Subject: Hub motor wheels for our field robot pool

We run the national machinery pool that lends small field robots to fruit and vegetable growers. For the next tender we need a hub motor wheel with an off-road tyre, about 3,000 a year. Each robot has two, and steers by turning them at different speeds.

The wheel is a 16-inch one and takes the 4.80/4.00-8 tyre and tube that our depots stock. It hangs from one side on an upright steel plate, 12 to 23 mm thick, whose hole fits an M24 x 1.5 end with two upright flats 21 mm apart. There is no other hole for cables. Our servo drive sits behind the plate, 400 mm of cable away. It gives 48 V, 7.5 A rms continuously and 22 A rms for a few seconds. Its 12-way JST PHD socket supplies 5 V and takes two counting channels, three commutation signals and a motor temperature.

Each wheel carries up to 200 kg, and in tight turns it is pushed sideways with half of that. We need 17 N m at 150 rpm all day, 51 N m for a few seconds (800 W at 150 rpm), and 180 rpm on the road. Travel must be resolved to 0.5 mm. The robot has its own parking brake.

The wheel may stand out at most 120 mm from the plate and weigh at most 11.5 kg. It works in mud, rain and fertiliser, and must reach IP65. Growers pump the tyre in the field with an ordinary chuck, 21 mm across, with the wheel in place.

Tender rules ask that tyre, bearings and shaft seal are sizes any dealer has, and that a depot with a press can change them. Price counts as much as quality: we want a sound middle-range product.

# The design

**What the wheel must carry**

1. *Side load governs the structure.* 200 kg is 1,962 N at the tread, and a tight turn adds 981 N sideways. At the tyre's 199 mm radius this tilts the wheel with 195 N m, nearly four times the peak drive torque. Shaft, bearings and covers are sized for it.

**Torque without a gearbox**

2. *The motor drives the wheel directly.* A 5:1 planetary stage would cut the motor's peak to about 10 N m and save copper and magnets. It would also add gears, a lubricant and wear to a wheel that lives in mud. Direct drive needs 51 N m / 70 mm = 729 N at the air gap, or 37 kPa over a core 140 mm across and 45 mm long. That is modest for seconds, and the mass limit has room for it.

3. *The rim sets the motor's diameter.* Inside the 203 mm bead seat come the rim's well, the hub's barrel and cover screws on a 162 mm circle. This leaves a 154 mm bore for the rotor ring. Forty magnets 3 mm thick line the ring, over a 0.5 mm gap. The ring's 3.5 mm of steel carries half a pole's flux: 5.5 mm x 1 T / 3.5 mm = 1.6 T.

4. *Sixteen turns a tooth suit rated torque and speed.* There are 36 teeth, twelve to a phase, so 192 turns in series. With a field whose fundamental peaks at an estimated 1.17 T, each phase gives 2 x 192 x 0.945 x 1.17 T x 70 mm x 45 mm = 1.34 V s/rad, or 0.243 V/rpm between lines. That allows 48 / 0.243 = 197 rpm unloaded. Eighteen turns would stop at 176 rpm, short of 180. Rated torque takes 6 A rms: 1.5 x 1.34 x 1.41 x 6 = 17 N m.

**Hanging from one side**

5. *The bearings straddle the stator's hub.* Two 6007 bearings side by side at the plate would stand 14 mm apart, and the tilting moment alone would load each with 195 / 0.014 = 14 kN, above their static rating of about 10 kN. With one on each side of the stator's hub the centres are 51 mm apart. The worst load is then 195 / 0.051 + 1,962 x 30 / 51 = 5.0 kN on the outer bearing, a 6205 rated at about 7.8 kN. The inner one is a 6007, because the shaft is thicker there.

6. *Each bearing takes thrust one way, on solid shoulders.* A picked shim leaves 0.05 mm of float. There is no circlip, so the closed cover slides on and off cold with its bearing. The load turns relative to the outer rings, so these are pressed in and bonded with a medium-strength compound of about 10 MPa, which a press breaks cold; the inner rings slide.

7. *The shaft is a hollow 42CrMo4 axle.* Bending at its shoulder is 1,962 N x 49 mm + 195 N m = 291 N m. At 300 N m the nut clamps with 300 / (0.2 x 0.024) = 62.5 kN, which keeps the shoulder shut to about 450 N m. A hardened washer, 46 x 10 mm, spreads this over the plate at 65 MPa. The bare shoulder would press with about 220 MPa before any bending.

8. *Torque reaction goes through a key.* An 8 x 7 x 18 key joins shaft and aluminium stator carrier. It presses on the carrier with 51 / 0.016 = 3.2 kN over 10 x 3.2 mm, or 100 MPa, against a yield near 160.

**One casting for rim and motor housing**

9. *Hub and rim are one A380 casting.* A split rim would ease tyre changes, but adds a bolted joint. An 8 mm deep well lets the beads be levered over instead.

10. *Two covers close it.* Each has a spigot, an O-ring and nine M4 screws on washers. The smaller bearing's middle stands 22 mm in from the middle of its cover's wall, so fifteen ribs back its boss. The other cover's lever is about 13 mm, and it has none. The closed cover is cut back to 84 mm radius between two screws, so that a chuck reaches the bent valve.

**Mud, signals and cables**

11. *Only one rotating seal is needed.* The outer cover is blind. On the plate side a 35 x 47 x 7 lip seal is changed from outside. The thrust washer dips 3 mm into its pocket, with 0.5 mm of radial gap, and grease fills the room between.

12. *Commutation and travel have separate sensors.* Three Hall latches see 120 steps a turn, or 10 mm of travel. An angle chip on the shaft's end faces a magnet in the closed cover and gives 4,096 lines. That is 1,250 mm / 16,384 = 0.08 mm a count.

13. *Both cables leave through the shaft.* At 6.2 and 5 mm they lie side by side in its 14 mm bore, held by a rubber grommet and 30 mm of potting. Nothing electrical crosses the rotating joint.

**How the pieces are made**

- Hub, covers, carrier: die-cast, which 3,000 a year repays. They need draft, even walls and stock on turned faces.
- Laminations: stamped from 0.5 mm electrical steel and pegged together in the die.
- Shaft, washer, rotor ring, magnet bush: turned. The shaft is also milled, its seal land hardened, its seats ground.
- Windings: enamelled wire, wound in place over fused epoxy.
- Encoder disc and grommet: moulded. Hall pad and label: die-cut. Both circuit boards: etched FR4.
- Bought: tyre, tube, magnets, bearings, seals, screws and their washers, push-out pins, nut, key, shim, sensors, plug.

**Assembly and service**

1. Glue the core to the carrier, coat, wind and varnish it, then press in the keyed shaft.
2. Lace on the Hall board, solder the cables, fit the encoder, press in the grommet and pot the bore.
3. Shrink the hub onto the knurled ring and glue in the magnets, every fifth one set by a fixture. Add the plate-side cover with its bearing.
4. Lower this rotor on a press. Its bearing rides a guide sleeve on the shaft, so the magnets cannot snap onto the iron.
5. Press in the lip seal, add shim and closed cover, its push-out pins already sealed in, then label, tube, tyre and valve cap. Washer and nut follow, and the plug and ferrules are crimped on.

**Check against the brief**

- 200 kg and side load: to be tested. The outer bearing carries 5.0 kN of its static 7.8 kN and, at a dynamic rating of 14 kN, lasts (14 / 5.0)^3 = 22 million turns of nonstop tight cornering. The shaft's shoulder stays shut, at 291 N m of 450. The stub's fatigue at thread and fillet isn't shown and must be worked out before release; the tyre's load rating is still to be confirmed. The load reverses in the closed cover's ribs at every turn, so the casting's fatigue strength sizes them, not its yield of 160 MPa. Ten ribs of 2.5 mm would see an estimated 115 MPa. Fifteen of 4 mm have about 1.75 times the section modulus, and see 115 / 1.75 = 66 MPa. I allow 70, half of what sound bars of A380 bear, because a casting has pores. A 6% margin on estimates proves nothing yet: the ribs need a detailed stress calculation, and more thickness if it fails.
- Cover joints: nine screws at 5.0 kN need friction of 5.0 / 45 = 0.11, where five at 6.3 kN would need 0.16. They still rely on flange sealant; to be tested. Bare heads at 6.3 kN would press on the cover with 6.3 kN / 22.6 mm2 = 279 MPa, past its yield. At 5.0 kN, on washers 8 mm across, it is 5.0 kN / 34.4 mm2 = 145 MPa, 9% under yield. How much clamp tightening scatter and heat leave has yet to be worked out.
- 17 N m at 150 rpm: met on current, 6 A of 7.5 A. Winding temperature is to be tested.
- 51 N m, 800 W at 150 rpm: missed when warm. It needs about 30 V a phase against 27.7 V available, so the drive must advance the current, and an estimated 22 A rms uses all it has with cold copper. At 100 °C resistance is 1.31 times as high and this current needs about 30 V. The winding must get fewer turns of thicker wire.
- 180 rpm: 197 rpm unloaded; the torque left at 180 is to be tested.
- Travel: met, 0.08 mm a count against 0.5 mm.
- Plate, thread, flats: met. At 23 mm of plate, 3 mm of stub still stand beyond the nut.
- Stand-out: met, 108 mm to the tyre's outer sidewall, of 120 allowed.
- Mass: met by estimate, 10.22 kg of 11.5; to be weighed.
- Cable and socket: met, about 480 mm beyond the shaft's end for the 400 asked, with a 12-way JST PHD plug.
- IP65 and fertiliser: to be tested.
- Field pumping: to be tested. A 21 mm chuck clears the cover's relief by about 0.4 mm with 6 mm of the valve's thread in it; pushed on by 9 mm, it would touch, so the relief must be cut deeper.
- Dealer parts: met, all are standard sizes.
- Depot repair: to be tested. At 10 MPa the outer bearing's bond gives way at 10 x 3.14 x 52 x 15 = 25 kN and the inner one's at 10 x 3.14 x 62 x 14 = 27 kN, each with about 3 kN more for the press fit; a 10-tonne press gives 98. The outer bearing sits in a blind pocket, where only heat and an internal puller would reach it. Three hardened 4 mm pins therefore plug push-out holes behind it, under the label, and take 28 / 3 = 9 kN each, or 0.7 GPa. The inner one is pushed out by its inner ring once the lip seal is off. In the press each cover must stand on the end of its bearing's boss, on a steel ring that lets the bearing through. The smaller boss then bears 28 kN / 620 mm2 = 45 MPa, and the larger one no more; a cover borne by its rim would bend or crack. Each depot gets these two rings, a guide sleeve, which holds the rotor off the iron, and three punches to follow the pins; new pins, sealant and a label close the holes again. Whether the rings creep in this weaker bond, and whether the pins seal, is part of the test.
- Price: not costed; due before the tender, for 3,000 a year.

A loose nut leaves the stub little fatigue margin, and a broken stub drops the robot. The nut is self-locking, but the joint can still settle under it, so it must be retightened after the first day's work.

Weak spots still open: the potted cables cannot be changed alone, and the pool must say whether swapping the whole stator will do. Peak pull is 51 / 0.199 = 256 N, 13% of the wheel's load, so soft ground leaves little for slopes; the pool has to name its steepest field.

design.py (build123d, millimetres) builds the pieces and their assembly, and ends with product, the parts list, where each made piece names the folder of its shop programs. Its other words: bodies: what moves as one, the first standing still; joins: how the copies of a body hold; joints: a tree, each at 0 in the pose drawn; flexible: thin and springy; rolls: how it runs on the floor; order: each copy with the way it comes from, and how far; show: about six seconds of the product at work; stands: false if it is held, hung or bolted down; mounted: what a wall, door or bench holds; along: threaded on before the wire is fixed; part_of: the larger machine; in_place: wound, tied or threaded where it sits; carries: the load of its use; yearly: how many are made in a year; spec: the ratings, loads, sizes and flows of such a product; turn: leaves its place by turning; drives: what moves each axis; tools: tool points with their payload; harnesses: wires and cables with their ends, holds and runs, cut to length; tolerances: datums, sizes and fits that matter, by piece. Part 1 of 2:

FILE: design.py
"""16-inch gearless hub servo motor wheel: 48 V, 17 N m at 150 rpm, one hollow shaft, built-in encoder."""
from math import cos, degrees, radians, sin, sqrt, tan

from build123d import *


# Every piece is built about the wheel's axis as its z; heights count from the tyre's middle plane.
LEAD_IN = 0.5
STOCK = 0.5  # on the faces of die castings that are turned
DRAFT, DIE_CORNER = 1.5, 1
BREAK_OUT = 1

# Tyre; sections are (radius, height, corner radius)
TYRE_R = 199
CROWN_R = 76
BUTTRESS_R, BUTTRESS_Z = 163.5, 47.5
TREAD_DEPTH = 6.5
PITCHES, ROW_PITCH, TREAD_ANGLE = 30, 11.7, 0.5
STUD_L, STUD_W, STUD_SIDE, STUD_END, STUD_DRAFT = 21, 12, 9, 3.6, 7
RIB_W, RIB_TOP, RIB_FOOT = 8.6, (3, 8), ((164.5, 47.7), (164.5, 45.5), (175, 41), (182, 34))
SIDEWALL = ((112, 29), (133, 46), (BUTTRESS_R, 46.7))
SHOULDER = ((BUTTRESS_R, BUTTRESS_Z), (176, 42.5), (185, 33))
LINER = ((112.8, 20), (134.8, 41.2), (161.8, 41.9), (172, 37.1), (178.8, 29), (185, 0))
SIDE_RING_R, SIDE_RING_D = 157, 1.2
PLATES, PLATE_RISE = ((134, 19, 61, 122), (136, 9, 203, 228), (134, 7, 233, 244)), 0.6  # (radius, width, from, to)
PIP_D, PIP_DIMPLE_D, PIP_RISE = 5, 2.4, 1.2
PIPS = ((131, 61), (131, 122), (134, 135), (133, 182), (136, 203), (136, 228), (128, 311), (128, 7))
VENT_D, VENT_PITCH, VENT_ROWS = 2.4, 36, ((160, 31, 10), (127, 159, 8))  # (radius, first angle, count)

# Rim 2.15-8, cast in one with the hub
SEAT_R, RIM_Z = 101.5, 27.5
HEEL_R, SEAT_PRESS = 3, 0.4
FLANGE_R, HUB_Z = 111.5, 32
WELL_R, WELL_Z, RIM_WALL, WEB_T = 93.5, 7, 3.2, 5
FLANK_Z = WELL_Z + SEAT_R - WELL_R
BARREL_R = 81.5
RING_BORE, CLOSED_BORE = 154, 152
SCREW_R, SCREWS, SCREW_STEP, SCREW_ANGLE = 81, 9, 36, 41
SCREW_PLACES = (SCREW_R, SCREWS, 2 * SCREW_STEP, SCREWS * SCREW_STEP)  # the tenth place, at one step, is left free for the air chuck
SCREW_D, SCREW_PITCH, SCREW_L, SCREW_HEAD_D, SCREW_KEY = 4, 0.7, 16, 7, 3
SCREW_RIB_R, TAP_DEPTH, TAP_HOLE_DEPTH = 4, 14, 17

# Tube and bent valve, thread 8V1
TUBE_WALL = 1.6
VALVE_ANGLE, VALVE_HOLE_D, VALVE_D, VALVE_BORE = 88.5, 11.3, 7, 3
VALVE_R, VALVE_Z = (WELL_R + SEAT_R) / 2, (WELL_Z + FLANK_Z) / 2
VALVE_RISE, VALVE_BASE_L, VALVE_BEND_R, VALVE_REACH, VALVE_SWING, VALVE_SPLAY = 11.5, 5, 6, 27, 55, 20
VALVE_COLLAR_D, VALVE_COLLAR_L = 9, 1.5
VALVE_THREAD_D, VALVE_PITCH, VALVE_THREAD_L = 7.7, 0.794, 9
CAP_D, CAP_L, CAP_FLUTES = 9.5, 13.5, 12

# Covers
COVER_R, COVER_EDGE_Z = 90.5, 37
DOME_FOOT_R, DOME_FOOT_Z, DOME_R, DOME_Z = 73, 39, 67, 45
RELIEF_R, RELIEF_SPAN, RELIEF_RAMP, RELIEF_CORNER = 84, 47, 5, 7
COVER_WALL, SPIGOT_Z, SPIGOT_WALL, SPIGOT_PLAY = 4, 25, 4.5, 0.04
COVER_INSIDE_Z = DOME_Z - COVER_WALL
CLEAR_D, COUNTERBORE_D, SCREW_SEAT_Z = 4.5, 8.5, 36.5
COVER_WASHER = (4.3, 8, 0.5)  # bore, outside, thickness
CORD_D, CORD_GROOVE_W, CORD_GROOVE_DEPTH, CORD_Z = 1.5, 2.15, 1.15, 28
BOSS_WALL, COVER_RIBS, COVER_RIB_T = 4, 15, 4  # the ribs are sized for fatigue
COVER_RIB_CREST = ((32, 14), (35, 28, 12), (DOME_R - 3, COVER_INSIDE_Z + 0.5))  # 3 mm clear of the carrier's rim
COVER_RIB_DRAFT, COVER_RIB_BLEND, COVER_RIB_FOOT = 2, 3, 2
PUSH_PINS, PUSH_PIN_R, PUSH_PIN_D, PUSH_PIN_L = 3, 23.8, 4, 16  # they plug the holes through which a press drives out the small bearing
LABEL_D, LABEL_T = 131, 0.2

# Bearings, lip seal and shim as (bore, outside, width)
# The bearings are cross-located on solid shoulders: the big one takes outboard thrust, the small one inboard thrust.
BIG_BEARING, BIG_BEARING_Z = (35, 62, 14), 23
SMALL_BEARING, SMALL_BEARING_Z = (25, 52, 15), 13.5
POCKET_PRESS, JOURNAL_PLAY = 0.035, 0.01  # the load turns on the outer rings, P6, and stands on the inner ones, g5
BIG_RING_D, SMALL_RING_D, BALL_D, RACE_GAP = 43.7, 33.6, 7, 0.1
SHOULDER_D, SHOULDER_RELIEF = 56, 0.7
SHIM, END_FLOAT = (25.1, 32, 0.5), 0.05  # the shim is picked in steps of 0.05 to leave this float
SEAL, SEAL_Z = (35, 47, 7), 39.5
NOSE_R, NOSE_FOOT_R, NOSE_Z, NOSE_BORE = 27, 32, 52, 43
SMALL_POCKET_Z, BIG_POCKET_Z = SMALL_BEARING_Z + SMALL_BEARING[2], BIG_BEARING_Z + BIG_BEARING[2]
SHIM_Z = SMALL_BEARING_Z - END_FLOAT - SHIM[2]

# Shaft
# Weight and skid bend it with 291 N m at the shoulder. The nut's 62 kN keep the shoulder shut to 450 N m.
SHAFT_INNER_Z, COLLAR_Z, MOUNT_Z, SHAFT_END_Z = -31, 8, 49, 109
CARRIER_BORE, CARRIER_PRESS, COLLAR_D, SEAL_LAND_D = 32, 0.05, 39.6, 34.95
THREAD_D, THREAD_PITCH, THREAD_L, NECK_FILLET = 24, 1.5, 42, 2
FLATS, FLATS_Z, FLATS_RUN_OUT = 21, 58, 3
CABLE_BORE, CABLE_BORE_Z = 14, 12
WINDOW_W, WINDOW_L, WINDOW_Z = 8, 12, 15.5
BEVEL_D, BEVEL_NECK, BEVEL_X, BEVEL_Z = 7.5, 3, 5.9, 19.8
GROOVE_W, GROOVE_FLOOR = 4, 6
KEY_W, KEY_H, KEY_L, KEY_Z, KEY_SEAT, KEY_HUB = 8, 7, 18, -2, 4, 3.3  # DIN 6885 A
CHASSIS_T, WASHER_D, WASHER_T, WASHER_PLAY = 12, 46, 10, 0.2
CHASSIS_Z = MOUNT_Z + WASHER_T
NUT_AF, NUT_H, NUT_FLANGE_D, NUT_FLANGE_T = 36, 24, 48, 3.5

# Rotor: the magnets close the circle, a glue line apart, and stand on a ledge of the ring
POLES, MAGNET_T, MAGNET_EDGE, AIR_GAP, RING_L, RING_LEDGE = 40, 3, 0.5, 0.5, 47, 1.2
RING_PRESS, RING_KNURL, GLUE_LINE = 0.09, 0.1, 0.03

# Stator
STATOR_R, TEETH, LAMINATIONS, LAMINATION_T = 70, 36, 90, 0.5
STACK_Z = LAMINATIONS * LAMINATION_T / 2
TOOTH_ANGLE = 360 / TEETH
RING_R = STATOR_R + AIR_GAP + MAGNET_T
MAGNET_ARC = 360 / POLES - degrees(GLUE_LINE / (STATOR_R + AIR_GAP))
CORE_BORE, TOOTH_W, ROOT_R, SHOE_R, TIP_T, SLOT_MOUTH = 88, 5, 50.8, 67.9, 0.8, 3.2
TAB_W, TAB_H, TAB_PLAY = 5.9, 1.4, 0.1
INTERLOCKS, INTERLOCK_R, INTERLOCK_D, INTERLOCK_H, INTERLOCK_PRESS = 6, 47, 2.5, 0.3, 0.02
COAT_T, COAT_R = 0.25, (49, 68.4)
CARRIER_RIM_R, CARRIER_HUB_R, CARRIER_HUB_Z, CARRIER_WEB = 39.5, 23.5, -12, (-6, -1)
CARRIER_FLANGE_R, CARRIER_FLANGE_T, CARRIER_NOSE = 45.5, 4, 1
CARRIER_WINDOWS, CARRIER_WINDOW_D, CARRIER_WINDOW_R = 6, 11, 31.5

# Winding: 16 turns a tooth, twelve teeth a phase, in star: 0.6 ohm cold, 2.1 mH and 0.243 V/rpm between lines
WIRE_D, WIRE_PITCH, LAYER_TURNS, WIRE_BEND_R = 1.3, 1.4, (12, 4), 2
GROUP_TEETH, PHASES, WINDING_ANGLE = 3, 3, -100
PHASE_ANGLE = GROUP_TEETH * TOOTH_ANGLE
FIRST_TURN_R = ROOT_R + 0.9
CROSS_LOW_Z, CROSS_HIGH_Z, LEAD_OUT_Z = 27.6, 29, 25.6
JUMPER = ((43.5, 30, CROSS_HIGH_Z), (45, 44, CROSS_LOW_Z), (47.5, 67, CROSS_LOW_Z))  # (radius, angle, height)
LEAD_R, TAIL_R, TAIL_SWEEP, PHASE_TAIL_Z, STAR_TAIL_Z = 38, 35, 9, 14, 5
START_ANGLE, FINISH_ANGLE = -4, 284

# Hall board
HALL_ANGLE, HALL_BODY, HALL_R, HALL_PIN_R, HALL_PITCH, LEG_D = 165, (1.5, 4.1, 3), 69.05, 65, 1.27, 0.4
BED_R, BED_L = 68, 10
PAD_R, PAD_SPAN, PAD_TONGUE_SPAN, PAD_T, PAD_Z = (56, 63.5), 76, 20, 1.5, 29.4
LACE_D, LACE_R, LACE_Z, LACE_ANGLE = 0.8, (50.2, 68.2), 25, 15
HALL_BOARD_R, HALL_BOARD_SPAN, BOARD_T = (50.8, 67), 72, 1.6
HALL_BOARD_Z = PAD_Z + PAD_T
BEAD_D, BEAD_R, BEAD_ANGLE, BEAD_Z, BEAD_PITCH = 2.4, 53.5, -25, 28.07, 1.8
HALL_PADS_R, WIRE_PAD_PITCH, PAD_HOLE_D = 53, 2, 0.7
HALL_NETS = ("NTC1", "NTC2", "HALL_U", "+5V", "GND", "HALL_V", "HALL_W")

# Encoder
ENCODER_ROOM_D, BUSH_BOSS_R, BUSH_BOSS_Z, BUSH_FLOOR_Z = 46, 8, 40.5, 43
BUSH_D, BUSH_L, BUSH_FLOOR_T, BUSH_PRESS, BUSH_EDGE = 10, 3, 1, 0.03, 0.3
SENSE_D, SENSE_L, SENSE_PLAY = 6, 2.5, 0.1
ENCODER_BOARD_D, DISC_D, DISC_T, DISC_STAND, DISC_PLAY = 22, 24.5, 2, 4.6, 0.1  # the small bearing passes over the disc
PILOT_D, PILOT_DEPTH = 7, 2
DISC_SCREW_R, DISC_SCREW_D, DISC_SCREW_PITCH, DISC_SCREW_L, DISC_HOLE_D = 7, 2, 0.4, 10, 2.2
DISC_TAP_DEPTH, DISC_TAP_HOLE_DEPTH, DISC_BOSS_D = 5, 6.5, 5.4
DISC_SLOT_R, DISC_SLOT = 7.7, (9.5, 3.6)
ENCODER_NETS = ("+5V", "GND", "ENC_B", "ENC_A")

# Cables
POWER_D, POWER_X, SIGNAL_D, SIGNAL_X, POTTING_L = 6.2, 3, 5, -3.6, 30
GROMMET_PLUG_L, GROMMET_PRESS, GROMMET_D, GROMMET_COLLAR_T, GROMMET_TAIL_D, GROMMET_TAIL_L = 8, 0.5, 19, 2, 14.5, 12
POTTING_Z = SHAFT_END_Z - GROMMET_PLUG_L - POTTING_L
FERRULE_D, FERRULE_L, FERRULE_COLLAR_D, FERRULE_COLLAR_L = 2, 8, 4, 6  # DIN 46228-4, 1.5 mm2
PLUG, PLUG_NOSE, PLUG_PITCH = (13.8, 5, 7.5), 4.5, 2  # JST PHD 2x6; it passes through nut, washer and seal


def polar(r, angle, z=0):
    return Vector(r * cos(radians(angle)), r * sin(radians(angle)), z)


def lean(depth, angle=DRAFT):
    return depth * tan(radians(angle))


def outline(corners):
    """A polygon; a third number rounds that corner."""
    with BuildSketch(mode=Mode.PRIVATE) as sketch:
        with BuildLine():
            Polyline([c[:2] for c in corners], close=True)
        make_face()
        for corner in corners:
            if len(corner) == 3:
                fillet(sketch.vertices().sort_by_distance((*corner[:2], 0))[0], corner[2])
    face = sketch.face()
    return face if face.normal_at().Z > 0 else -face


def mirrored(corners):
    return [(c[0], -c[1], *c[2:]) for c in reversed(corners)]


def section(corners):
    """An outline of (radius, height) corners, to revolve about z."""
    return Plane.XZ * outline(corners)


def sector(radii, span, corner):
    """A piece of a ring about +x with round corners."""
    with BuildSketch(mode=Mode.PRIVATE) as sketch:
        Circle(radii[1])
        Circle(radii[0], mode=Mode.SUBTRACT)
        Polygon((0, 0), polar(2 * radii[1], -span / 2), polar(2 * radii[1], span / 2), align=None, mode=Mode.INTERSECT)
        fillet([v for v in sketch.vertices() if abs(v.Y) > corner], corner)
    return sketch.sketch


def tapped(d, pitch, thread, depth):
    """The section of a blind tapped hole that runs down from z = 0."""
    core = (d - pitch) / 2
    return section([(0, 0), (d / 2, 0), (d / 2, -thread), (core, -thread), (core, -depth), (0, -depth - lean(core, 31))])


ON_BASE = (Align.CENTER, Align.CENTER, Align.MIN)


def sidewall_z(r):
    wall = Edge.make_three_point_arc(*SIDEWALL)
    return wall.arc_center.Y + sqrt(wall.radius ** 2 - (r - wall.arc_center.X) ** 2)


def stud_face(row):
    """The face of a stud, so many rows from the middle of the crown."""
    slope = row * ROW_PITCH / CROWN_R
    out = Vector(cos(slope), 0, sin(slope))
    return Plane(Vector(TYRE_R - CROWN_R, 0, 0) + out * CROWN_R, x_dir=(0, 1, 0), z_dir=out)


def tread_pitch():
    """One pitch of the tread: seven staggered studs, and two ribs down each shoulder."""
    upper = [(STUD_L / 2, STUD_END / 2), (STUD_SIDE / 2, STUD_W / 2), (-STUD_SIDE / 2, STUD_W / 2), (-STUD_L / 2, STUD_END / 2)]
    top = [stud_face(3).from_local_coords((0, across)) for across in RIB_TOP]
    rib = [(p.X, p.Z) for p in top] + list(RIB_FOOT)
    with BuildPart(mode=Mode.PRIVATE) as stud:
        extrude(outline(upper + mirrored(upper)), amount=-TREAD_DEPTH - 1)
        draft([f for f in stud.faces() if abs(f.normal_at().Z) < 0.5], Plane.XY, STUD_DRAFT)
    with BuildPart(mode=Mode.PRIVATE) as pitch:
        for turn, rows in ((Rot(), (-3, -1, 1, 3)), (Rot(Z=180 / PITCHES), (-2, 0, 2))):
            for row in rows:
                add(turn * stud_face(row).location * stud.part)
            for corners in (rib, mirrored(rib)):
                extrude(turn * section(corners), amount=RIB_W / 2, both=True)
    return pitch.part


def arch(half):
    """Five arcs from bead to bead: sidewall, shoulder, crown, shoulder, sidewall."""
    points = [*half, *mirrored(half[:-1])]
    return [Edge.make_three_point_arc(*points[k:k + 3]) for k in range(0, len(points) - 1, 2)]


TYRE_BEAD = [SIDEWALL[0], (SIDEWALL[0][0], RIM_Z), (SEAT_R + HEEL_R, RIM_Z), (SEAT_R - SEAT_PRESS, RIM_Z - HEEL_R),
             (SEAT_R - SEAT_PRESS, LINER[0][1]), LINER[0]]


def on_sidewall(r, angle):
    """A place on the sidewall, with z square to it."""
    centre = Edge.make_three_point_arc(*SIDEWALL).arc_center
    return Plane(polar(r, angle, sidewall_z(r)), z_dir=polar(r - centre.X, angle, sidewall_z(r) - centre.Y)).location


def mould_marks():
    """What the mould leaves on a sidewall: its size and date plates, their screws, and its vents."""
    with BuildPart(mode=Mode.PRIVATE) as marks:
        with BuildSketch(Plane.XZ):
            with BuildLine():
                top, bottom = ([(r, z + rise) for r, z in SIDEWALL] for rise in (PLATE_RISE, -PLATE_RISE))
                for arc, end in ((top, 0), (bottom, -1)):
                    ThreePointArc(arc)
                    Line(top[end], bottom[end])
            make_face()
        revolve(axis=Axis.Z)
        with BuildSketch():
            for r, width, start, end in PLATES:
                SlotArc(Edge.make_circle(r, start_angle=start, end_angle=end), width)
        extrude(amount=2 * BUTTRESS_Z, mode=Mode.INTERSECT)
        with Locations([on_sidewall(*pip) for pip in PIPS]):
            Cylinder(PIP_D / 2, 2 * PIP_RISE)
            with Locations((0, 0, PIP_RISE / 3)):
                Cylinder(PIP_DIMPLE_D / 2, PIP_RISE, align=ON_BASE, mode=Mode.SUBTRACT)
        with Locations([on_sidewall(r, first + k * VENT_PITCH) for r, first, count in VENT_ROWS for k in range(count)]):
            Cylinder(VENT_D / 2, 2 * PIP_RISE)
    return marks.part


def make_tyre():
    marks = mould_marks()
    with BuildPart() as tyre:
        with BuildSketch(Plane.XZ.rotated((0, 0, TREAD_ANGLE))):
            with BuildLine():
                Polyline(TYRE_BEAD)
                ThreePointArc(SIDEWALL)
                Line(SIDEWALL[-1], SHOULDER[0])
                ThreePointArc(SHOULDER)
                mirror(about=Plane.XZ)
                ThreePointArc(SHOULDER[-1], (TYRE_R - TREAD_DEPTH, 0), mirrored(SHOULDER)[0])
                add(arch(LINER))
            make_face()
            with Locations([(SIDE_RING_R, side * (sidewall_z(SIDE_RING_R) - 0.2)) for side in (1, -1)]):
                Circle(SIDE_RING_D / 2)
        revolve(axis=Axis.Z)
        add([marks, marks.mirror(Plane.XY)])
        with PolarLocations(0, PITCHES, TREAD_ANGLE):
            add(tread_pitch())
    return tyre.part


# The valve stands square on the flank of the well. Its end is bent out through the cover's relief, and takes a chuck of 21 mm.
VALVE_FOOT = Plane((VALVE_R, 0, VALVE_Z), z_dir=(-1, 0, 1))
VALVE_KNEE = VALVE_FOOT.offset(VALVE_RISE).origin
VALVE_WAY = polar(cos(radians(VALVE_SWING)), 90 - VALVE_SPLAY, sin(radians(VALVE_SWING)))
VALVE_MOUTH = Plane(VALVE_KNEE + VALVE_WAY * VALVE_REACH, z_dir=VALVE_WAY)


def make_inner_tube():
    bed = [(WELL_R + 0.2, WELL_Z - 0.6), (SEAT_R, FLANK_Z), (SEAT_R, LINER[0][1]), LINER[0]]
    with BuildPart() as tube:
        with BuildSketch(Plane.XZ) as wall:
            with BuildLine():
                Polyline(mirrored(bed) + bed)
                add(arch(LINER))
            make_face()
            offset(wall.face(), -TUBE_WALL, mode=Mode.SUBTRACT)
        revolve(axis=Axis.Z)
        for d, depth, mode in ((VALVE_HOLE_D, 1, Mode.ADD), (VALVE_D, 0, Mode.SUBTRACT), (VALVE_BORE, 3, Mode.SUBTRACT)):
            with BuildSketch(VALVE_FOOT.offset(VALVE_BASE_L)):
                Circle(d / 2)
            extrude(amount=-VALVE_BASE_L - depth, mode=mode)
    return tube.part


def make_valve_stem():
    with BuildPart() as stem:
        with BuildLine():
            FilletPolyline(VALVE_FOOT.origin, VALVE_KNEE, VALVE_MOUTH.offset(-VALVE_THREAD_L).origin, radius=VALVE_BEND_R)
        with BuildSketch(VALVE_FOOT):
            Circle(VALVE_D / 2)
            Circle(VALVE_BORE / 2, mode=Mode.SUBTRACT)
        sweep()
        with BuildSketch(VALVE_MOUTH):
            Circle(VALVE_THREAD_D / 2)
            Circle(VALVE_BORE / 2 + 1, mode=Mode.SUBTRACT)
        extrude(amount=-VALVE_THREAD_L)
        with BuildSketch(VALVE_FOOT.offset(VALVE_BASE_L)):
            Circle(VALVE_COLLAR_D / 2)
            Circle(VALVE_BORE / 2 + 1, mode=Mode.SUBTRACT)
        extrude(amount=VALVE_COLLAR_L)
    return stem.part


def make_valve_cap():
    with BuildPart() as cap:
        Cylinder(CAP_D / 2, CAP_L, align=ON_BASE)
        fillet(cap.edges().sort_by(Axis.Z)[-1], 1.5)
        Cylinder(VALVE_THREAD_D / 2, VALVE_THREAD_L, align=ON_BASE, mode=Mode.SUBTRACT)
        with PolarLocations(CAP_D / 2 + 0.2, CAP_FLUTES, 180 / CAP_FLUTES):
            Cylinder(0.5, CAP_L - 2, align=ON_BASE, mode=Mode.SUBTRACT)
    return cap.part


HUB_CORE_TIP_R = CLOSED_BORE / 2 - 1.5 * STOCK


def hub_casting():
    """Barrel, web and drop-centre rim as they leave the die; z points to the closed side."""
    end, under_seat, under_well = HUB_Z + STOCK, SEAT_R - RIM_WALL, WELL_R - RIM_WALL
    shift = lean(RIM_WALL, 22.5)
    half = [(BARREL_R, end), (BARREL_R + lean(end), WEB_T / 2, 1.5), (under_well - 0.2, WEB_T / 2, 1.5),
            (under_well, WELL_Z + shift, 4), (under_seat, FLANK_Z + shift, 2), (under_seat + 0.4, HUB_Z - 2.5, 5),
            (FLANGE_R - 4, HUB_Z + 0.2, 6), (FLANGE_R - 0.1, HUB_Z - 0.4, 1.6), (FLANGE_R, RIM_Z + 2),
            (FLANGE_R - 0.1, RIM_Z + 0.4, 1.2), (SEAT_R, RIM_Z, HEEL_R), (SEAT_R, FLANK_Z, 2), (WELL_R, WELL_Z, 2)]
    with BuildPart() as casting:
        revolve(section([(0, end), *half, *mirrored(half), (0, -end)]), Axis.Z)
        for turn in (0, 180):
            with Locations(Rot(X=turn)), PolarLocations(*SCREW_PLACES):
                Cone(SCREW_RIB_R + lean(end, 1), SCREW_RIB_R, end, rotation=(0, 0, 180), align=ON_BASE)
        wide, narrow, step = RING_BORE / 2 - 0.3, CLOSED_BORE / 2 - STOCK, RING_L / 2 - STOCK
        revolve(section([(0, -end), (wide, -end), (wide - lean(end + step, 1), step), (narrow, step + 0.3),
                         (HUB_CORE_TIP_R, end), (0, end)]), Axis.Z, mode=Mode.SUBTRACT)
    return casting.part


# The hub's bore from the shaft side: O-ring lead-in, seat of cover and ring, shoulder, seat of the closed cover
HUB_BORE = [(RING_BORE / 2 + LEAD_IN, -HUB_Z), (RING_BORE / 2, -HUB_Z + 3 * LEAD_IN), (RING_BORE / 2, RING_L / 2),
            (CLOSED_BORE / 2, RING_L / 2), (CLOSED_BORE / 2, HUB_Z - 3 * LEAD_IN), (CLOSED_BORE / 2 + LEAD_IN, HUB_Z)]


def make_hub():
    with BuildPart(mode=Mode.PRIVATE) as hole:
        revolve(tapped(SCREW_D, SCREW_PITCH, TAP_DEPTH, TAP_HOLE_DEPTH), Axis.Z)
    face = [(WELL_R, HUB_Z), (WELL_R, HUB_Z + BREAK_OUT), (0, HUB_Z + BREAK_OUT)]
    with BuildPart() as hub:
        add(hub_casting())
        revolve(section(HUB_BORE + face + mirrored(face)), Axis.Z, mode=Mode.SUBTRACT)
        with Locations(Pos(Z=HUB_Z), Location((0, 0, -HUB_Z), (180, 0, 0))), PolarLocations(*SCREW_PLACES):
            add(hole.part, mode=Mode.SUBTRACT)
        with Locations(Rot(Z=VALVE_ANGLE - SCREW_ANGLE) * VALVE_FOOT.location):
            Cylinder(VALVE_HOLE_D / 2, 2 * VALVE_BASE_L, mode=Mode.SUBTRACT)
    return hub.part


def dish(bore):
    """What both covers share as cast, from the inside of the dome round the spigot and the flange to its outside."""
    spigot, inside, foot, joint = bore / 2 + STOCK, bore / 2 - SPIGOT_WALL, SPIGOT_Z - STOCK, HUB_Z - STOCK
    return [(DOME_R - 1.7, COVER_INSIDE_Z, 3), (inside - 0.6, DOME_FOOT_Z - COVER_WALL, 3), (inside, foot), (spigot, foot),
            (spigot + lean(joint - foot), joint - 0.1, DIE_CORNER), (COVER_R + STOCK, joint), (COVER_R + STOCK - 0.2, COVER_EDGE_Z),
            (DOME_FOOT_R, DOME_FOOT_Z, 5), (DOME_R, DOME_Z, 3)]


def spigot_profile(bore):
    """The turned spigot and joint face."""
    r = (bore - SPIGOT_PLAY) / 2
    return [(r - SPIGOT_WALL - 2, SPIGOT_Z), (r - LEAD_IN, SPIGOT_Z), (r, SPIGOT_Z + LEAD_IN), (r, HUB_Z), (COVER_R, HUB_Z)]


# The covers' bores, from the inside outward
SMALL_POCKET_R, BIG_POCKET_R = (SMALL_BEARING[1] - POCKET_PRESS) / 2, (BIG_BEARING[1] - POCKET_PRESS) / 2
CLOSED_POCKET = [(SMALL_POCKET_R + LEAD_IN, SMALL_BEARING_Z), (SMALL_POCKET_R, SMALL_BEARING_Z + LEAD_IN),
                 (SMALL_POCKET_R, SMALL_POCKET_Z), (ENCODER_ROOM_D / 2 - 1, SMALL_POCKET_Z)]
BUSH_POCKET = [(BUSH_D / 2 + 0.3, BUSH_BOSS_Z), (BUSH_D / 2, BUSH_BOSS_Z + 0.3), (BUSH_D / 2, BUSH_FLOOR_Z)]
SHAFT_POCKET = [(BIG_POCKET_R + LEAD_IN, BIG_BEARING_Z), (BIG_POCKET_R, BIG_BEARING_Z + LEAD_IN), (BIG_POCKET_R, BIG_POCKET_Z),
                (SHOULDER_D / 2, BIG_POCKET_Z), (SHOULDER_D / 2, BIG_POCKET_Z + SHOULDER_RELIEF),
                (NOSE_BORE / 2, BIG_POCKET_Z + SHOULDER_RELIEF), (NOSE_BORE / 2, SEAL_Z + BREAK_OUT)]
# The lip seal is changed from outside. The thrust washer dips into its pocket, and the room between them is packed with grease.
SEAL_POCKET = [(SEAL[1] / 2 + LEAD_IN, NOSE_Z), (SEAL[1] / 2, NOSE_Z - 2 * LEAD_IN), (SEAL[1] / 2, SEAL_Z)]


def closed_cover_casting():
    seat, top, room = SMALL_BEARING[1] / 2 - STOCK, SMALL_BEARING_Z - STOCK, ENCODER_ROOM_D / 2
    boss, floor = SMALL_BEARING[1] / 2 + BOSS_WALL, SMALL_POCKET_Z - STOCK
    # the ribs back the bearing's whole seat, and blend into its boss
    with BuildPart(mode=Mode.PRIVATE) as bay:
        with BuildSketch(Plane.XY.offset(top)):
            add(sector((boss, COVER_R), 360 / COVER_RIBS, DIE_CORNER))
            for side in (1, -1):
                Rectangle(2 * FLANGE_R, COVER_RIB_T, rotation=side * 180 / COVER_RIBS, mode=Mode.SUBTRACT)
        extrude(amount=COVER_INSIDE_Z - top)
        draft([f for f in bay.faces() if abs(f.normal_at().Z) < 0.5], Plane.XY.offset(top), COVER_RIB_DRAFT)
        fillet(bay.edges().group_by(Axis.Z)[1].sort_by(Axis.X)[:2], COVER_RIB_BLEND)
        fillet(bay.edges().group_by(Axis.Z)[-1].sort_by(Axis.X)[:-1], COVER_RIB_FOOT)
    with BuildPart(mode=Mode.PRIVATE) as ribs:
        revolve(section([(boss - 2, top), (boss, top), *COVER_RIB_CREST, (boss - 2, COVER_RIB_CREST[-1][1])]), Axis.Z)
        with PolarLocations(0, COVER_RIBS):
            add(bay.part, mode=Mode.SUBTRACT)
    middle, ramp = SCREW_STEP, RELIEF_SPAN / 2 + RELIEF_RAMP
    with BuildSketch(Plane.XY.offset(HUB_Z - STOCK).rotated((0, 0, middle)), mode=Mode.PRIVATE) as relief:
        with BuildLine():
            edge = CenterArc((0, 0), RELIEF_R, -RELIEF_SPAN / 2, RELIEF_SPAN)
            for side in (1, -1):
                Polyline(edge @ (side > 0), polar(COVER_R + 0.3, side * ramp), polar(COVER_R + 2, side * (ramp + 7)), (FLANGE_R, 0))
        make_face()
        fillet(relief.vertices().sort_by_distance((0, 0, 0))[:4], RELIEF_CORNER)
    with BuildPart() as casting:
        revolve(section([(0, BUSH_BOSS_Z), (BUSH_BOSS_R, BUSH_BOSS_Z), (BUSH_BOSS_R + 1, COVER_INSIDE_Z),
                         (room - lean(COVER_INSIDE_Z - floor, 2), COVER_INSIDE_Z, 1.5), (room, floor), (seat - lean(floor - top), floor, DIE_CORNER),
                         (seat, top), (boss - 1, top), (boss - 1, COVER_INSIDE_Z),
                         *dish(CLOSED_BORE), (0, DOME_Z)]), Axis.Z)
        add(ribs.part)
        # room for the air chuck, between two screws
        extrude(relief.sketch, amount=DOME_Z - HUB_Z, dir=polar(-lean(1, 2), middle, 1), mode=Mode.SUBTRACT)
    return casting.part


def shaft_cover_casting():
    seat, top, seal = BIG_BEARING[1] / 2 - STOCK, BIG_BEARING_Z - STOCK, SEAL[1] / 2 - STOCK
    boss, floor, web, throat = BIG_BEARING[1] / 2 + BOSS_WALL, BIG_POCKET_Z - STOCK, SEAL_Z + STOCK, NOSE_BORE / 2 - STOCK
    with BuildPart() as casting:
        revolve(section([(seal, NOSE_Z), (seal - lean(NOSE_Z - web, 2), web, DIE_CORNER), (throat - 0.3, web), (throat, floor),
                         (seat - lean(floor - top), floor, DIE_CORNER), (seat, top), (boss, top), (boss + lean(COVER_INSIDE_Z - top), COVER_INSIDE_Z, 3),
                         *dish(RING_BORE), (NOSE_FOOT_R, DOME_Z, 4), (NOSE_R + 1, DOME_Z + 1, 2), (NOSE_R, NOSE_Z, 1)]), Axis.Z)
    return casting.part


def machined_cover(casting, bore, pocket):
    spigot = spigot_profile(bore)
    with BuildPart() as cover:
        add(casting)
        revolve(section([(0, 0), (0, pocket[-1][1]), *reversed(pocket), (spigot[0][0], pocket[0][1]), *spigot,
                         (COVER_R, COVER_EDGE_Z - LEAD_IN), (COVER_R - 2, COVER_EDGE_Z + 2 - LEAD_IN), (FLANGE_R, DOME_Z), (FLANGE_R, 0)]),
                Axis.Z, mode=Mode.SUBTRACT)
        with BuildSketch(Plane.XZ), Locations((bore / 2, CORD_Z)):
            Rectangle(2 * CORD_GROOVE_DEPTH, CORD_GROOVE_W)
        revolve(axis=Axis.Z, mode=Mode.SUBTRACT)
        with Locations((0, 0, DOME_Z)), PolarLocations(*SCREW_PLACES):
            CounterBoreHole(CLEAR_D / 2, COUNTERBORE_D / 2, DOME_Z - SCREW_SEAT_Z)
    return cover.part


def make_closed_cover():
    clear = (BUSH_POCKET[0][0], SMALL_POCKET_Z)
    with BuildPart() as cover:
        add(machined_cover(closed_cover_casting(), CLOSED_BORE, [*CLOSED_POCKET, clear, *BUSH_POCKET]))
        # push-out holes, drilled through to the outer ring of the small bearing
        with Locations((0, 0, SMALL_POCKET_Z - BREAK_OUT)), PolarLocations(PUSH_PIN_R, PUSH_PINS):
            Cylinder(PUSH_PIN_D / 2 + GLUE_LINE, DOME_Z, align=ON_BASE, mode=Mode.SUBTRACT)
    return cover.part


def make_shaft_cover():
    with BuildPart() as cover:
        add(machined_cover(shaft_cover_casting(), RING_BORE, SHAFT_POCKET))
        revolve(section([(0, NOSE_Z), *SEAL_POCKET, (0, SEAL_Z)]), Axis.Z, mode=Mode.SUBTRACT)
    return cover.part


def make_label():
    with BuildPart() as label:
        Cylinder(LABEL_D / 2, LABEL_T, align=ON_BASE)
    return label.part


def shaft_ends(grind=0):
    """The shaft's outline from each end to the collar, with stock on what is ground."""
    small, seat, big = (d / 2 + grind for d in (SMALL_BEARING[0] - JOURNAL_PLAY, CARRIER_BORE + CARRIER_PRESS, BIG_BEARING[0] - JOURNAL_PLAY))
    land, collar, thread = SEAL_LAND_D / 2 + grind, COLLAR_D / 2, THREAD_D / 2
    edge = LEAD_IN + grind
    inner = [(small - edge, SHAFT_INNER_Z), (small, SHAFT_INNER_Z + 2 * edge), (small, -SHIM_Z), (seat - edge, -SHIM_Z),
             (seat, edge - SHIM_Z), (seat, COLLAR_Z), (collar - LEAD_IN, COLLAR_Z), (collar, COLLAR_Z + LEAD_IN)]
    outer = [(thread - 1, SHAFT_END_Z), (thread, SHAFT_END_Z - 1), (thread, MOUNT_Z, NECK_FILLET), (land - edge, MOUNT_Z),
             (land, MOUNT_Z - 3 * edge), (land, BIG_POCKET_Z + LEAD_IN), (big, BIG_POCKET_Z), (big, BIG_BEARING_Z),
             (collar - LEAD_IN / 2, BIG_BEARING_Z), (collar, BIG_BEARING_Z - LEAD_IN / 2)]
    return inner, outer


def make_shaft():
    inner, outer = shaft_ends()
    bore = CABLE_BORE / 2
    with BuildPart(mode=Mode.PRIVATE) as hole:
        revolve(tapped(DISC_SCREW_D, DISC_SCREW_PITCH, DISC_TAP_DEPTH, DISC_TAP_HOLE_DEPTH), Axis.Z)
    with BuildPart() as shaft:
        revolve(section([(0, SHAFT_INNER_Z), *inner, *reversed(outer), (bore + LEAD_IN, SHAFT_END_Z), (bore, SHAFT_END_Z - LEAD_IN),
                         (bore, CABLE_BORE_Z), (0, CABLE_BORE_Z - lean(bore, 20))]), Axis.Z)
        with Locations((0, 0, SHAFT_INNER_Z)):
            Cylinder(PILOT_D / 2, PILOT_DEPTH, align=ON_BASE, mode=Mode.SUBTRACT)
        # two flats key it to the chassis; they lie in the neutral plane and run out short of the fillet
        with BuildSketch(Plane.XZ), Locations((0, FLATS_Z - FLATS_RUN_OUT)), GridLocations(FLATS + THREAD_D, 1, 2, 1):
            RectangleRounded(THREAD_D, SHAFT_END_Z, FLATS_RUN_OUT, align=(Align.CENTER, Align.MIN))
        extrude(amount=THREAD_D, both=True, mode=Mode.SUBTRACT)
        # the window lies in the neutral plane: phases leave at +x, signals at -x
        with BuildSketch(Plane.YZ), Locations((0, WINDOW_Z)):
            SlotOverall(WINDOW_L, WINDOW_W, rotation=90)
        extrude(amount=COLLAR_D, both=True, mode=Mode.SUBTRACT)
        # its inner edges, round which the sleeved cores turn, are bevelled by 1 mm
        with Locations([Plane((side * BEVEL_X, 0, BEVEL_Z), z_dir=(side, 0, 0)) for side in (1, -1)]):
            Cone(BEVEL_D / 2, BEVEL_NECK / 2, (BEVEL_D - BEVEL_NECK) / 2, align=ON_BASE, mode=Mode.SUBTRACT)
        # the encoder's wires pass under carrier and bearing
        with BuildSketch(Plane.XY.offset(SHAFT_INNER_Z)), Locations((-GROOVE_FLOOR, 0)):
            Rectangle(COLLAR_D, GROOVE_W, align=(Align.MAX, Align.CENTER))
        extrude(amount=WINDOW_Z - SHAFT_INNER_Z, mode=Mode.SUBTRACT)
        with BuildSketch(Plane.XZ.offset(CARRIER_BORE / 2 - KEY_SEAT)), Locations((0, KEY_Z)):
            SlotOverall(KEY_L, KEY_W, rotation=90)
        extrude(amount=KEY_H, mode=Mode.SUBTRACT)
        with Locations(Location((0, 0, SHAFT_INNER_Z), (180, 0, 0))), PolarLocations(DISC_SCREW_R, 2, 90):
            add(hole.part, mode=Mode.SUBTRACT)
    return shaft.part


# The washer's bore from either face; the chamfer clears the shaft's fillet.
WASHER_BORE_R = (THREAD_D + WASHER_PLAY) / 2
WASHER_MOUTH = [(WASHER_BORE_R + NECK_FILLET, WASHER_T / 2), (WASHER_BORE_R, WASHER_T / 2 - NECK_FILLET)]
WASHER_RIM = [(WASHER_D / 2 - LEAD_IN, WASHER_T / 2), (WASHER_D / 2, WASHER_T / 2 - LEAD_IN)]


def make_thrust_washer():  # spreads the shoulder's load over the chassis plate, and shields the lip seal
    half = WASHER_MOUTH[::-1] + WASHER_RIM
    with BuildPart() as washer:
        revolve(section(half + mirrored(half)), Axis.Z)
    return washer.part


def make_flange_nut():
    with BuildPart() as nut:
        with BuildSketch():
            RegularPolygon(NUT_AF / 2, 6, major_radius=False)
        extrude(amount=NUT_H)
        revolve(section([(NUT_AF / 2 - 0.5, NUT_H), (NUT_AF, NUT_H), (NUT_AF, NUT_H - lean(NUT_AF / 2, 30))]), Axis.Z, mode=Mode.SUBTRACT)
        revolve(section([(0, 0), (NUT_FLANGE_D / 2, 0), (NUT_FLANGE_D / 2, NUT_FLANGE_T, 1), (0, NUT_FLANGE_T + lean(NUT_FLANGE_D / 2, 20))]), Axis.Z)
        Hole(THREAD_D / 2)
    return nut.part


def make_inner_ring(bore, outside, width, shoulder):
    """A bearing's inner ring with its deep groove."""
    with BuildPart() as ring:
        Cylinder(shoulder / 2, width, align=ON_BASE)
        Hole(bore / 2)
        chamfer(ring.edges().filter_by(GeomType.CIRCLE), 0.3)
        with Locations((0, 0, width / 2)):
            Torus((bore + outside) / 4, (BALL_D + RACE_GAP) / 2, mode=Mode.SUBTRACT)
    return ring.part


def make_outer_ring(bore, outside, width, shoulder):
    """A bearing's outer ring, with its seals and its row of balls as one body"""
    with BuildPart() as ring:
        Cylinder(outside / 2, width, align=ON_BASE)
        Hole((shoulder + RACE_GAP) / 2)
        chamfer(ring.edges().filter_by(GeomType.CIRCLE), 0.3)
        with Locations((0, 0, width / 2)):
            Torus((bore + outside) / 4, BALL_D / 2)
    return ring.part


def make_cover_screw():
    with BuildPart() as screw:
        revolve(section([(0, -SCREW_L), (SCREW_D / 2 - 0.45, -SCREW_L), (SCREW_D / 2, 0.45 - SCREW_L), (SCREW_D / 2, 0),
                         (SCREW_HEAD_D / 2, 0), (SCREW_HEAD_D / 2, SCREW_D, 0.5), (0, SCREW_D)]), Axis.Z)
        with BuildSketch(Plane.XY.offset(SCREW_D)):
            RegularPolygon(SCREW_KEY / 2, 6, major_radius=False)
        extrude(amount=-2.2, mode=Mode.SUBTRACT)
    return screw.part


def make_cover_washer():  # keeps the screw's head from sinking into the casting
    with BuildPart() as washer:
        Cylinder(COVER_WASHER[1] / 2, COVER_WASHER[2], align=ON_BASE)
        Hole(COVER_WASHER[0] / 2)
    return washer.part


def make_push_pin():
    with BuildPart() as pin:
        Cylinder(PUSH_PIN_D / 2, PUSH_PIN_L, align=ON_BASE)
        chamfer(pin.edges().filter_by(GeomType.CIRCLE), 0.3)
    return pin.part


MAGNET_SEAT = [(RING_R + LEAD_IN, RING_L / 2), (RING_R, RING_L / 2 - LEAD_IN), (RING_R, -STACK_Z),
               (RING_R - RING_LEDGE, -STACK_Z), (RING_R - RING_LEDGE, -RING_L / 2)]


def make_rotor_ring():  # knurled outside, so that the warm hub keeps its grip
    with BuildPart() as ring:
        Cylinder((RING_BORE + RING_PRESS) / 2, RING_L)
        chamfer(ring.edges().filter_by(GeomType.CIRCLE), LEAD_IN)
        revolve(section([(0, RING_L / 2), *MAGNET_SEAT, (0, -RING_L / 2)]), Axis.Z, mode=Mode.SUBTRACT)
    return ring.part


def make_magnet():
    with BuildPart() as magnet:
        with BuildSketch(Plane.XZ.rotated((0, 0, -MAGNET_ARC / 2))) as flank:
            with Locations((STATOR_R + AIR_GAP, 0)):
                Rectangle(MAGNET_T - GLUE_LINE, 2 * STACK_Z, align=(Align.MIN, Align.CENTER))
            chamfer(flank.vertices(), MAGNET_EDGE)
        revolve(axis=Axis.Z, revolution_arc=MAGNET_ARC)
    return magnet.part


HALL_ANGLES = (-PHASE_ANGLE, 0, PHASE_ANGLE)  # from HALL_ANGLE; a third of an electrical period apart


def slot(lining=0):
    """The slot between two parallel-sided teeth, about +x."""
    def flank(r):
        return r, lean(r, TOOTH_ANGLE / 2) - (TOOTH_W / 2 + lining) / cos(radians(TOOTH_ANGLE / 2))

    half = [(*flank(ROOT_R + lining), 0.6 - lining), (*flank(SHOE_R - lining), 0.6 - lining),
            (STATOR_R - TIP_T - lining, SLOT_MOUTH / 2 - lining), (STATOR_R + 0.5, SLOT_MOUTH / 2 - lining)]
    return half + mirrored(half)


def hall_notch():
    half = [(HALL_R - HALL_BODY[0] / 2, HALL_BODY[1] / 2 + GLUE_LINE), (STATOR_R + 0.5, HALL_BODY[1] / 2 + GLUE_LINE)]
    return half + mirrored(half)


def make_lamination():
    with BuildPart() as lamination:
        with BuildSketch():
            Circle(STATOR_R)
            Circle(CORE_BORE / 2, mode=Mode.SUBTRACT)
            with Locations((0, CORE_BORE / 2)):
                RectangleRounded(TAB_W, 2 * TAB_H, 0.4)
            with PolarLocations(0, TEETH, TOOTH_ANGLE / 2):
                add(outline(slot()), mode=Mode.SUBTRACT)
            with Locations([Rot(Z=HALL_ANGLE + a) for a in HALL_ANGLES]):
                add(outline(hall_notch()), mode=Mode.SUBTRACT)
        extrude(amount=LAMINATION_T)
        # half-sheared pegs lock each sheet into the next
        for height, d, mode in ((LAMINATION_T, INTERLOCK_D + INTERLOCK_PRESS, Mode.ADD), (0, INTERLOCK_D, Mode.SUBTRACT)):
            with Locations((0, 0, height)), PolarLocations(INTERLOCK_R, INTERLOCKS):
                Cylinder(d / 2, INTERLOCK_H, align=ON_BASE, mode=mode)
    return lamination.part


def make_slot_insulation():  # epoxy powder, fused onto the stack
    with BuildPart() as coat:
        with BuildSketch():
            Circle(COAT_R[1])
            Circle(COAT_R[0], mode=Mode.SUBTRACT)
            with PolarLocations(0, TEETH, TOOTH_ANGLE / 2):
                add(outline(slot(COAT_T)), mode=Mode.SUBTRACT)
        extrude(amount=STACK_Z + COAT_T, both=True)
        with BuildSketch():
            Circle(STATOR_R)
            with PolarLocations(0, TEETH, TOOTH_ANGLE / 2):
                add(outline(slot()), mode=Mode.SUBTRACT)
        extrude(amount=STACK_Z, both=True, mode=Mode.SUBTRACT)
    return coat.part


def bends_through(corners):
    """The wire's bends, each as (start, middle, end), at the inner corners of a polyline."""
    bends = []
    for before, corner, after in zip(corners, corners[1:], corners[2:]):
        back, on = (before - corner).normalized(), (after - corner).normalized()
        half = radians(back.get_angle(on)) / 2
        reach, inset = WIRE_BEND_R / tan(half), WIRE_BEND_R / sin(half) - WIRE_BEND_R
        bends.append((corner + back * reach, corner + (back + on).normalized() * inset, corner + on * reach))
    return bends


def tooth_coil(angle, hand):
    """The end turns of one tooth: the first layer runs outward, the second comes back over it."""
    sides = []
    for layer, turns in enumerate(LAYER_TURNS):
        across = TOOTH_W / 2 + COAT_T + WIRE_D / 2 + layer * WIRE_PITCH
        for turn in range(turns):
            r = FIRST_TURN_R + WIRE_PITCH * (LAYER_TURNS[0] - 1 - turn if layer else turn)
            sides += [(polar(r, angle) + polar(side * hand * across, angle + 90), layer) for side in (-1, 1)]
    bends = []
    for k, ((a, leaves), (b, enters)) in enumerate(zip(sides, sides[1:])):
        up = Vector(0, 0, 1 if k % 2 else -1)
        end = up * (STACK_Z + COAT_T + (leaves + enters) / 2 * WIRE_PITCH * (k % 2))
        bends.append((a + end, (a + b) / 2 + end + up * (b - a).length / 2, b + end))
    return bends


def lead(angle, height, tail_z):
    """A lead's corners, from over the carrier's rim down to its tinned end."""
    return [polar(LEAD_R, angle, height), polar(LEAD_R, angle, tail_z), polar(TAIL_R, angle + TAIL_SWEEP, tail_z)]


PHASE_LEAD, STAR_LEAD = lead(START_ANGLE, LEAD_OUT_Z, PHASE_TAIL_Z), lead(FINISH_ANGLE, CROSS_HIGH_Z, STAR_TAIL_Z)


def winding_bends():
    """One phase in one length of wire: four groups of three teeth, the middle tooth wound the other way."""
    def over(point, z):
        return Vector(point.X, point.Y, z)

    bends = []
    for group in range(TEETH // (PHASES * GROUP_TEETH)):
        first = group * PHASES * PHASE_ANGLE
        for tooth in range(GROUP_TEETH):
            coil = tooth_coil(first + tooth * TOOTH_ANGLE, -1 if tooth % 2 else 1)
            entry = coil[0][0]
            if not bends:
                way = [*reversed(PHASE_LEAD), over(entry, LEAD_OUT_Z)]
            elif tooth:  # both crossings rise from one slot, so the first passes over the second
                height = (CROSS_HIGH_Z, CROSS_LOW_Z)[tooth - 1]
                way = [bends[-1][2], over(bends[-1][2], height), over(entry, height)]
            else:
                jumper = [polar(r, first - PHASES * PHASE_ANGLE + a, z) for r, a, z in JUMPER]
                way = [bends[-1][2], over(bends[-1][2], CROSS_HIGH_Z), *jumper, over(entry, CROSS_LOW_Z)]
            bends += bends_through([*way, entry]) + coil
    return bends + bends_through([bends[-1][2], over(bends[-1][2], CROSS_HIGH_Z), *STAR_LEAD])


def make_phase_winding():
    edges, at = [], PHASE_LEAD[-1]
    for bend in winding_bends():
        edges += [Edge.make_line(at, bend[0]), Edge.make_three_point_arc(*bend)]
        at = bend[2]
    path = Wire(edges + [Edge.make_line(at, STAR_LEAD[-1])])
    with BuildPart() as winding:
        with BuildSketch(Plane(PHASE_LEAD[-1], z_dir=edges[0] % 0)):
            Circle(WIRE_D / 2)
        sweep(path=path, clean=False)
    return winding.part


CARRIER_R, CARRIER_END_Z, CARRIER_TOP_Z = CORE_BORE / 2 - GLUE_LINE, -STACK_Z - CARRIER_FLANGE_T, STACK_Z + CARRIER_NOSE


def carrier_casting():
    low, high = CARRIER_WEB
    seat, end, bore, hub_end = CARRIER_R + 0.3, CARRIER_END_Z - STOCK, CARRIER_BORE / 2 - STOCK, COLLAR_Z + STOCK
    flange = CARRIER_FLANGE_R + STOCK
    with BuildPart() as casting:
        revolve(section([(bore, hub_end), (CARRIER_HUB_R - lean(hub_end - high), hub_end), (CARRIER_HUB_R, high, 1.5),
                         (CARRIER_RIM_R, high, 1.5), (CARRIER_RIM_R + lean(CARRIER_TOP_Z - high), CARRIER_TOP_Z), (seat, CARRIER_TOP_Z),
                         (seat + lean(2 * STACK_Z, 1), STOCK - STACK_Z), (flange - 0.2, STOCK - STACK_Z), (flange, end),
                         (CARRIER_RIM_R + lean(low - end), end), (CARRIER_RIM_R, low, 1.5), (CARRIER_HUB_R, low, 1.5),
                         (CARRIER_HUB_R - 0.3, CARRIER_HUB_Z), (bore - lean(hub_end - CARRIER_HUB_Z), CARRIER_HUB_Z)]), Axis.Z)
        with Locations((0, 0, low)), PolarLocations(CARRIER_WINDOW_R, CARRIER_WINDOWS):
            Cone(CARRIER_WINDOW_D / 2, CARRIER_WINDOW_D / 2 + lean(high - low, 4.5), high - low, align=ON_BASE, mode=Mode.SUBTRACT)
    return casting.part


CARRIER_SEAT = [(CARRIER_R - LEAD_IN, CARRIER_TOP_Z), (CARRIER_R, STACK_Z), (CARRIER_R, -STACK_Z), (CARRIER_FLANGE_R, -STACK_Z)]
CARRIER_HOLE = [(CARRIER_HUB_R + 2, COLLAR_Z), (CARRIER_BORE / 2 + LEAD_IN, COLLAR_Z), (CARRIER_BORE / 2, COLLAR_Z - LEAD_IN),
                (CARRIER_BORE / 2, CARRIER_HUB_Z - BREAK_OUT)]

def make_stator_carrier():
    with BuildPart() as carrier:
        add(carrier_casting())
        revolve(section([*CARRIER_SEAT, (CARRIER_FLANGE_R, CARRIER_END_Z), (CARRIER_BORE / 2, CARRIER_END_Z), *reversed(CARRIER_HOLE),
                         (CARRIER_HOLE[0][0], CARRIER_TOP_Z)]), Axis.Z, mode=Mode.INTERSECT)
        with BuildSketch():
            Rectangle(KEY_W, CARRIER_BORE / 2 + KEY_HUB, align=(Align.CENTER, Align.MAX))
        extrude(amount=-CARRIER_END_Z, both=True, mode=Mode.SUBTRACT)
        # the groove for the core's tab is flared at its mouth
        side = (TAB_W + TAB_PLAY) / 2
        flank = [(side, CARRIER_END_Z), (side, STACK_Z), (side + CARRIER_NOSE, CARRIER_TOP_Z)]
        extrude(Pos(Y=CORE_BORE / 2 - TAB_H - TAB_PLAY) * section(flank + [(-x, z) for x, z in reversed(flank)]),
                amount=CARRIER_FLANGE_T, dir=(0, 1, 0), mode=Mode.SUBTRACT)
    return carrier.part


def make_key():
    with BuildPart() as key:
        with BuildSketch():
            SlotOverall(KEY_L, KEY_W, rotation=90)
        extrude(amount=KEY_H)
        chamfer(key.edges().filter_by(Plane.XY), 0.3)
    return key.part


def make_shim():
    with BuildPart() as shim:
        Cylinder(SHIM[1] / 2, SHIM[2], align=ON_BASE)
        Hole(SHIM[0] / 2)
    return shim.part


def make_lip_seal():
    bore, outside, width = SEAL[0] / 2, SEAL[1] / 2, SEAL[2]
    with BuildPart() as seal:
        revolve(section([(outside - 0.5, 0), (outside + 0.1, 1), (outside + 0.1, width), (bore - 0.1, width), (bore + 0.8, width - 2),
                         (bore - 0.3, 1.8), (bore + 0.6, 0.8), (bore + 2.2, 0.8), (bore + 2.2, width - 2), (outside - 1.6, width - 2),
                         (outside - 1.6, 0)]), Axis.Z)
    return seal.part


def make_o_ring(bore):
    with BuildPart() as ring:
        Torus((bore - CORD_D) / 2, CORD_D / 2)
    return ring.part


def make_hall_sensor():  # the legs are cranked over the coil ends
    top, crank = HALL_BOARD_Z + BOARD_T + 0.8 - STACK_Z, HALL_PIN_R - HALL_R
    with BuildPart() as sensor:
        Box(*HALL_BODY, align=(Align.CENTER, Align.CENTER, Align.MAX))
        chamfer(sensor.edges().filter_by(Axis.Z).group_by(Axis.X)[-1], 0.3)
        for y in (-HALL_PITCH, 0, HALL_PITCH):
            with BuildLine():
                FilletPolyline((0, y, 0), (0, y, 6), (crank, y, 7.5), (crank, y, top), radius=0.8)
            with BuildSketch(), Locations((0, y)):
                Circle(LEG_D / 2)
            sweep()
    return sensor.part


def make_sensor_bed():  # the dab of epoxy in the slot's mouth that a Hall sensor is set in
    with BuildPart() as bed:
        with BuildSketch():
            add([outline(slot(COAT_T)), outline(hall_notch())])
            with Locations((BED_R, 0)):
                Rectangle(HALL_R + HALL_BODY[0] / 2 - BED_R, BED_L, align=(Align.MIN, Align.CENTER), mode=Mode.INTERSECT)
        extrude(amount=-BED_L)
        extrude(outline(hall_notch()), amount=-HALL_BODY[2], mode=Mode.SUBTRACT)
    return bed.part


def make_thermistor():
    with BuildPart() as bead:
        Cylinder(BEAD_D / 2 + 0.3, BEAD_D)
        fillet(bead.edges().filter_by(GeomType.CIRCLE), 0.3)
        with GridLocations(1, BEAD_PITCH, 1, 2):
            Cylinder(LEG_D / 2 - 0.05, HALL_BOARD_Z + BOARD_T + 0.8 - BEAD_Z, align=ON_BASE)
    return bead.part


def make_hall_pad():  # its tongue keeps the ends of the signal wires off the winding's jumper
    with BuildPart() as pad:
        with BuildSketch() as blank:
            add([sector(PAD_R, PAD_SPAN, 2), sector((HALL_BOARD_R[0], sum(PAD_R) / 2), PAD_TONGUE_SPAN, 2)])
            fillet([blank.vertices().sort_by_distance(polar(PAD_R[0], side * PAD_TONGUE_SPAN / 2))[0] for side in (1, -1)], 2)
        extrude(amount=PAD_T)
    return pad.part


def make_lacing():  # runs under the end turns of one tooth and over the Hall board
    top = HALL_BOARD_Z + BOARD_T + LACE_D / 2
    with BuildPart() as lacing:
        with BuildSketch(Plane.YZ.offset(sum(LACE_R) / 2)), Locations((0, LACE_Z)):
            Circle(LACE_D / 2)
        corners = [(LACE_R[0], LACE_Z), (LACE_R[1], LACE_Z), (LACE_R[1], top), (LACE_R[0], top)]
        sweep(path=section([(*corner, LACE_D) for corner in corners]).outer_wire())
    return lacing.part


def pad_row(centre, angle, count, pitch):
    """Holes in a row across the radius at that angle."""
    return [polar(centre, angle) + polar((k - (count - 1) / 2) * pitch, angle + 90) for k in range(count)]


SENSOR_HOLES = [pad_row(HALL_PIN_R, a, 3, HALL_PITCH) for a in HALL_ANGLES]
BEAD_HOLES = pad_row(BEAD_R, BEAD_ANGLE, 2, BEAD_PITCH)
HALL_WIRE_HOLES = pad_row(HALL_PADS_R, 0, len(HALL_NETS), WIRE_PAD_PITCH)
ENCODER_WIRE_HOLES = pad_row(DISC_SLOT_R, 180, len(ENCODER_NETS), WIRE_PAD_PITCH)


def make_hall_board():
    with BuildPart() as board:
        extrude(sector(HALL_BOARD_R, HALL_BOARD_SPAN, 2), amount=BOARD_T)
        with Locations(sum(SENSOR_HOLES, BEAD_HOLES + HALL_WIRE_HOLES)):
            Hole(PAD_HOLE_D / 2)
    return board.part


def make_encoder_board():
    with BuildPart() as board:
        Cylinder(ENCODER_BOARD_D / 2, BOARD_T, align=ON_BASE)
        with PolarLocations(DISC_SCREW_R, 2, 90):
            Hole(DISC_HOLE_D / 2)
        with Locations(ENCODER_WIRE_HOLES):
            Hole(PAD_HOLE_D / 2)
    return board.part


def make_encoder_disc():  # its pilot centres it in the shaft's end, its rim centres and guards the board
    pilot, board, rim, tip = (PILOT_D - DISC_PLAY) / 2, (ENCODER_BOARD_D + DISC_PLAY) / 2, DISC_STAND + BOARD_T, 0.2 - PILOT_DEPTH
    outside = DISC_D / 2 - lean(rim, 0.6)
    with BuildPart() as disc:
        revolve(section([(0, tip), (pilot - 0.4, tip), (pilot, tip + 0.4), (pilot, 0), (DISC_D / 2, 0), (outside, rim - 0.6),
                         (outside - 0.3, rim), (board + 0.3, rim), (board, rim - 0.3), (board, DISC_STAND), (board - 0.5, DISC_STAND),
                         (board - 0.6, DISC_T), (pilot - 1.5, DISC_T), (pilot - 1.7, 0, 0.5), (0, 0)]), Axis.Z)
        with PolarLocations(DISC_SCREW_R, 2, 90):
            Cone(DISC_BOSS_D / 2 + lean(DISC_STAND), DISC_BOSS_D / 2, DISC_STAND, align=ON_BASE)
            Hole(DISC_HOLE_D / 2)
        with BuildSketch(), Locations((-DISC_SLOT_R, 0)):
            SlotOverall(*DISC_SLOT, rotation=90)
        extrude(amount=DISC_T, mode=Mode.SUBTRACT)
    return disc.part


def make_magnet_bush():
    with BuildPart() as bush:
        Cylinder((BUSH_D + BUSH_PRESS) / 2, BUSH_L, align=ON_BASE)
        with Locations((0, 0, BUSH_FLOOR_T)):
            Cylinder((SENSE_D + SENSE_PLAY) / 2, BUSH_L, align=ON_BASE, mode=Mode.SUBTRACT)
        ends = bush.edges().filter_by(GeomType.CIRCLE).group_by(Axis.Z)
        chamfer(ends[0] + ends[-1], BUSH_EDGE)
    return bush.part


def make_encoder_magnet():
    with BuildPart() as magnet:
        Cylinder(SENSE_D / 2, SENSE_L, align=ON_BASE)
        chamfer(magnet.edges().filter_by(GeomType.CIRCLE), 0.2)
    return magnet.part


def make_board_screw():
    with BuildPart() as screw:
        revolve(section([(0, -DISC_SCREW_L), (DISC_SCREW_D / 2 - 0.25, -DISC_SCREW_L), (DISC_SCREW_D / 2, 0.25 - DISC_SCREW_L),
                         (DISC_SCREW_D / 2, 0), (DISC_SCREW_D, 0), (DISC_SCREW_D, 1.6, 0.9), (0, 1.6)]), Axis.Z)
        with BuildSketch(Plane.XY.offset(1.6)):
            Rectangle(2, 0.5)
            Rectangle(0.5, 2)
        extrude(amount=-1, mode=Mode.SUBTRACT)
    return screw.part
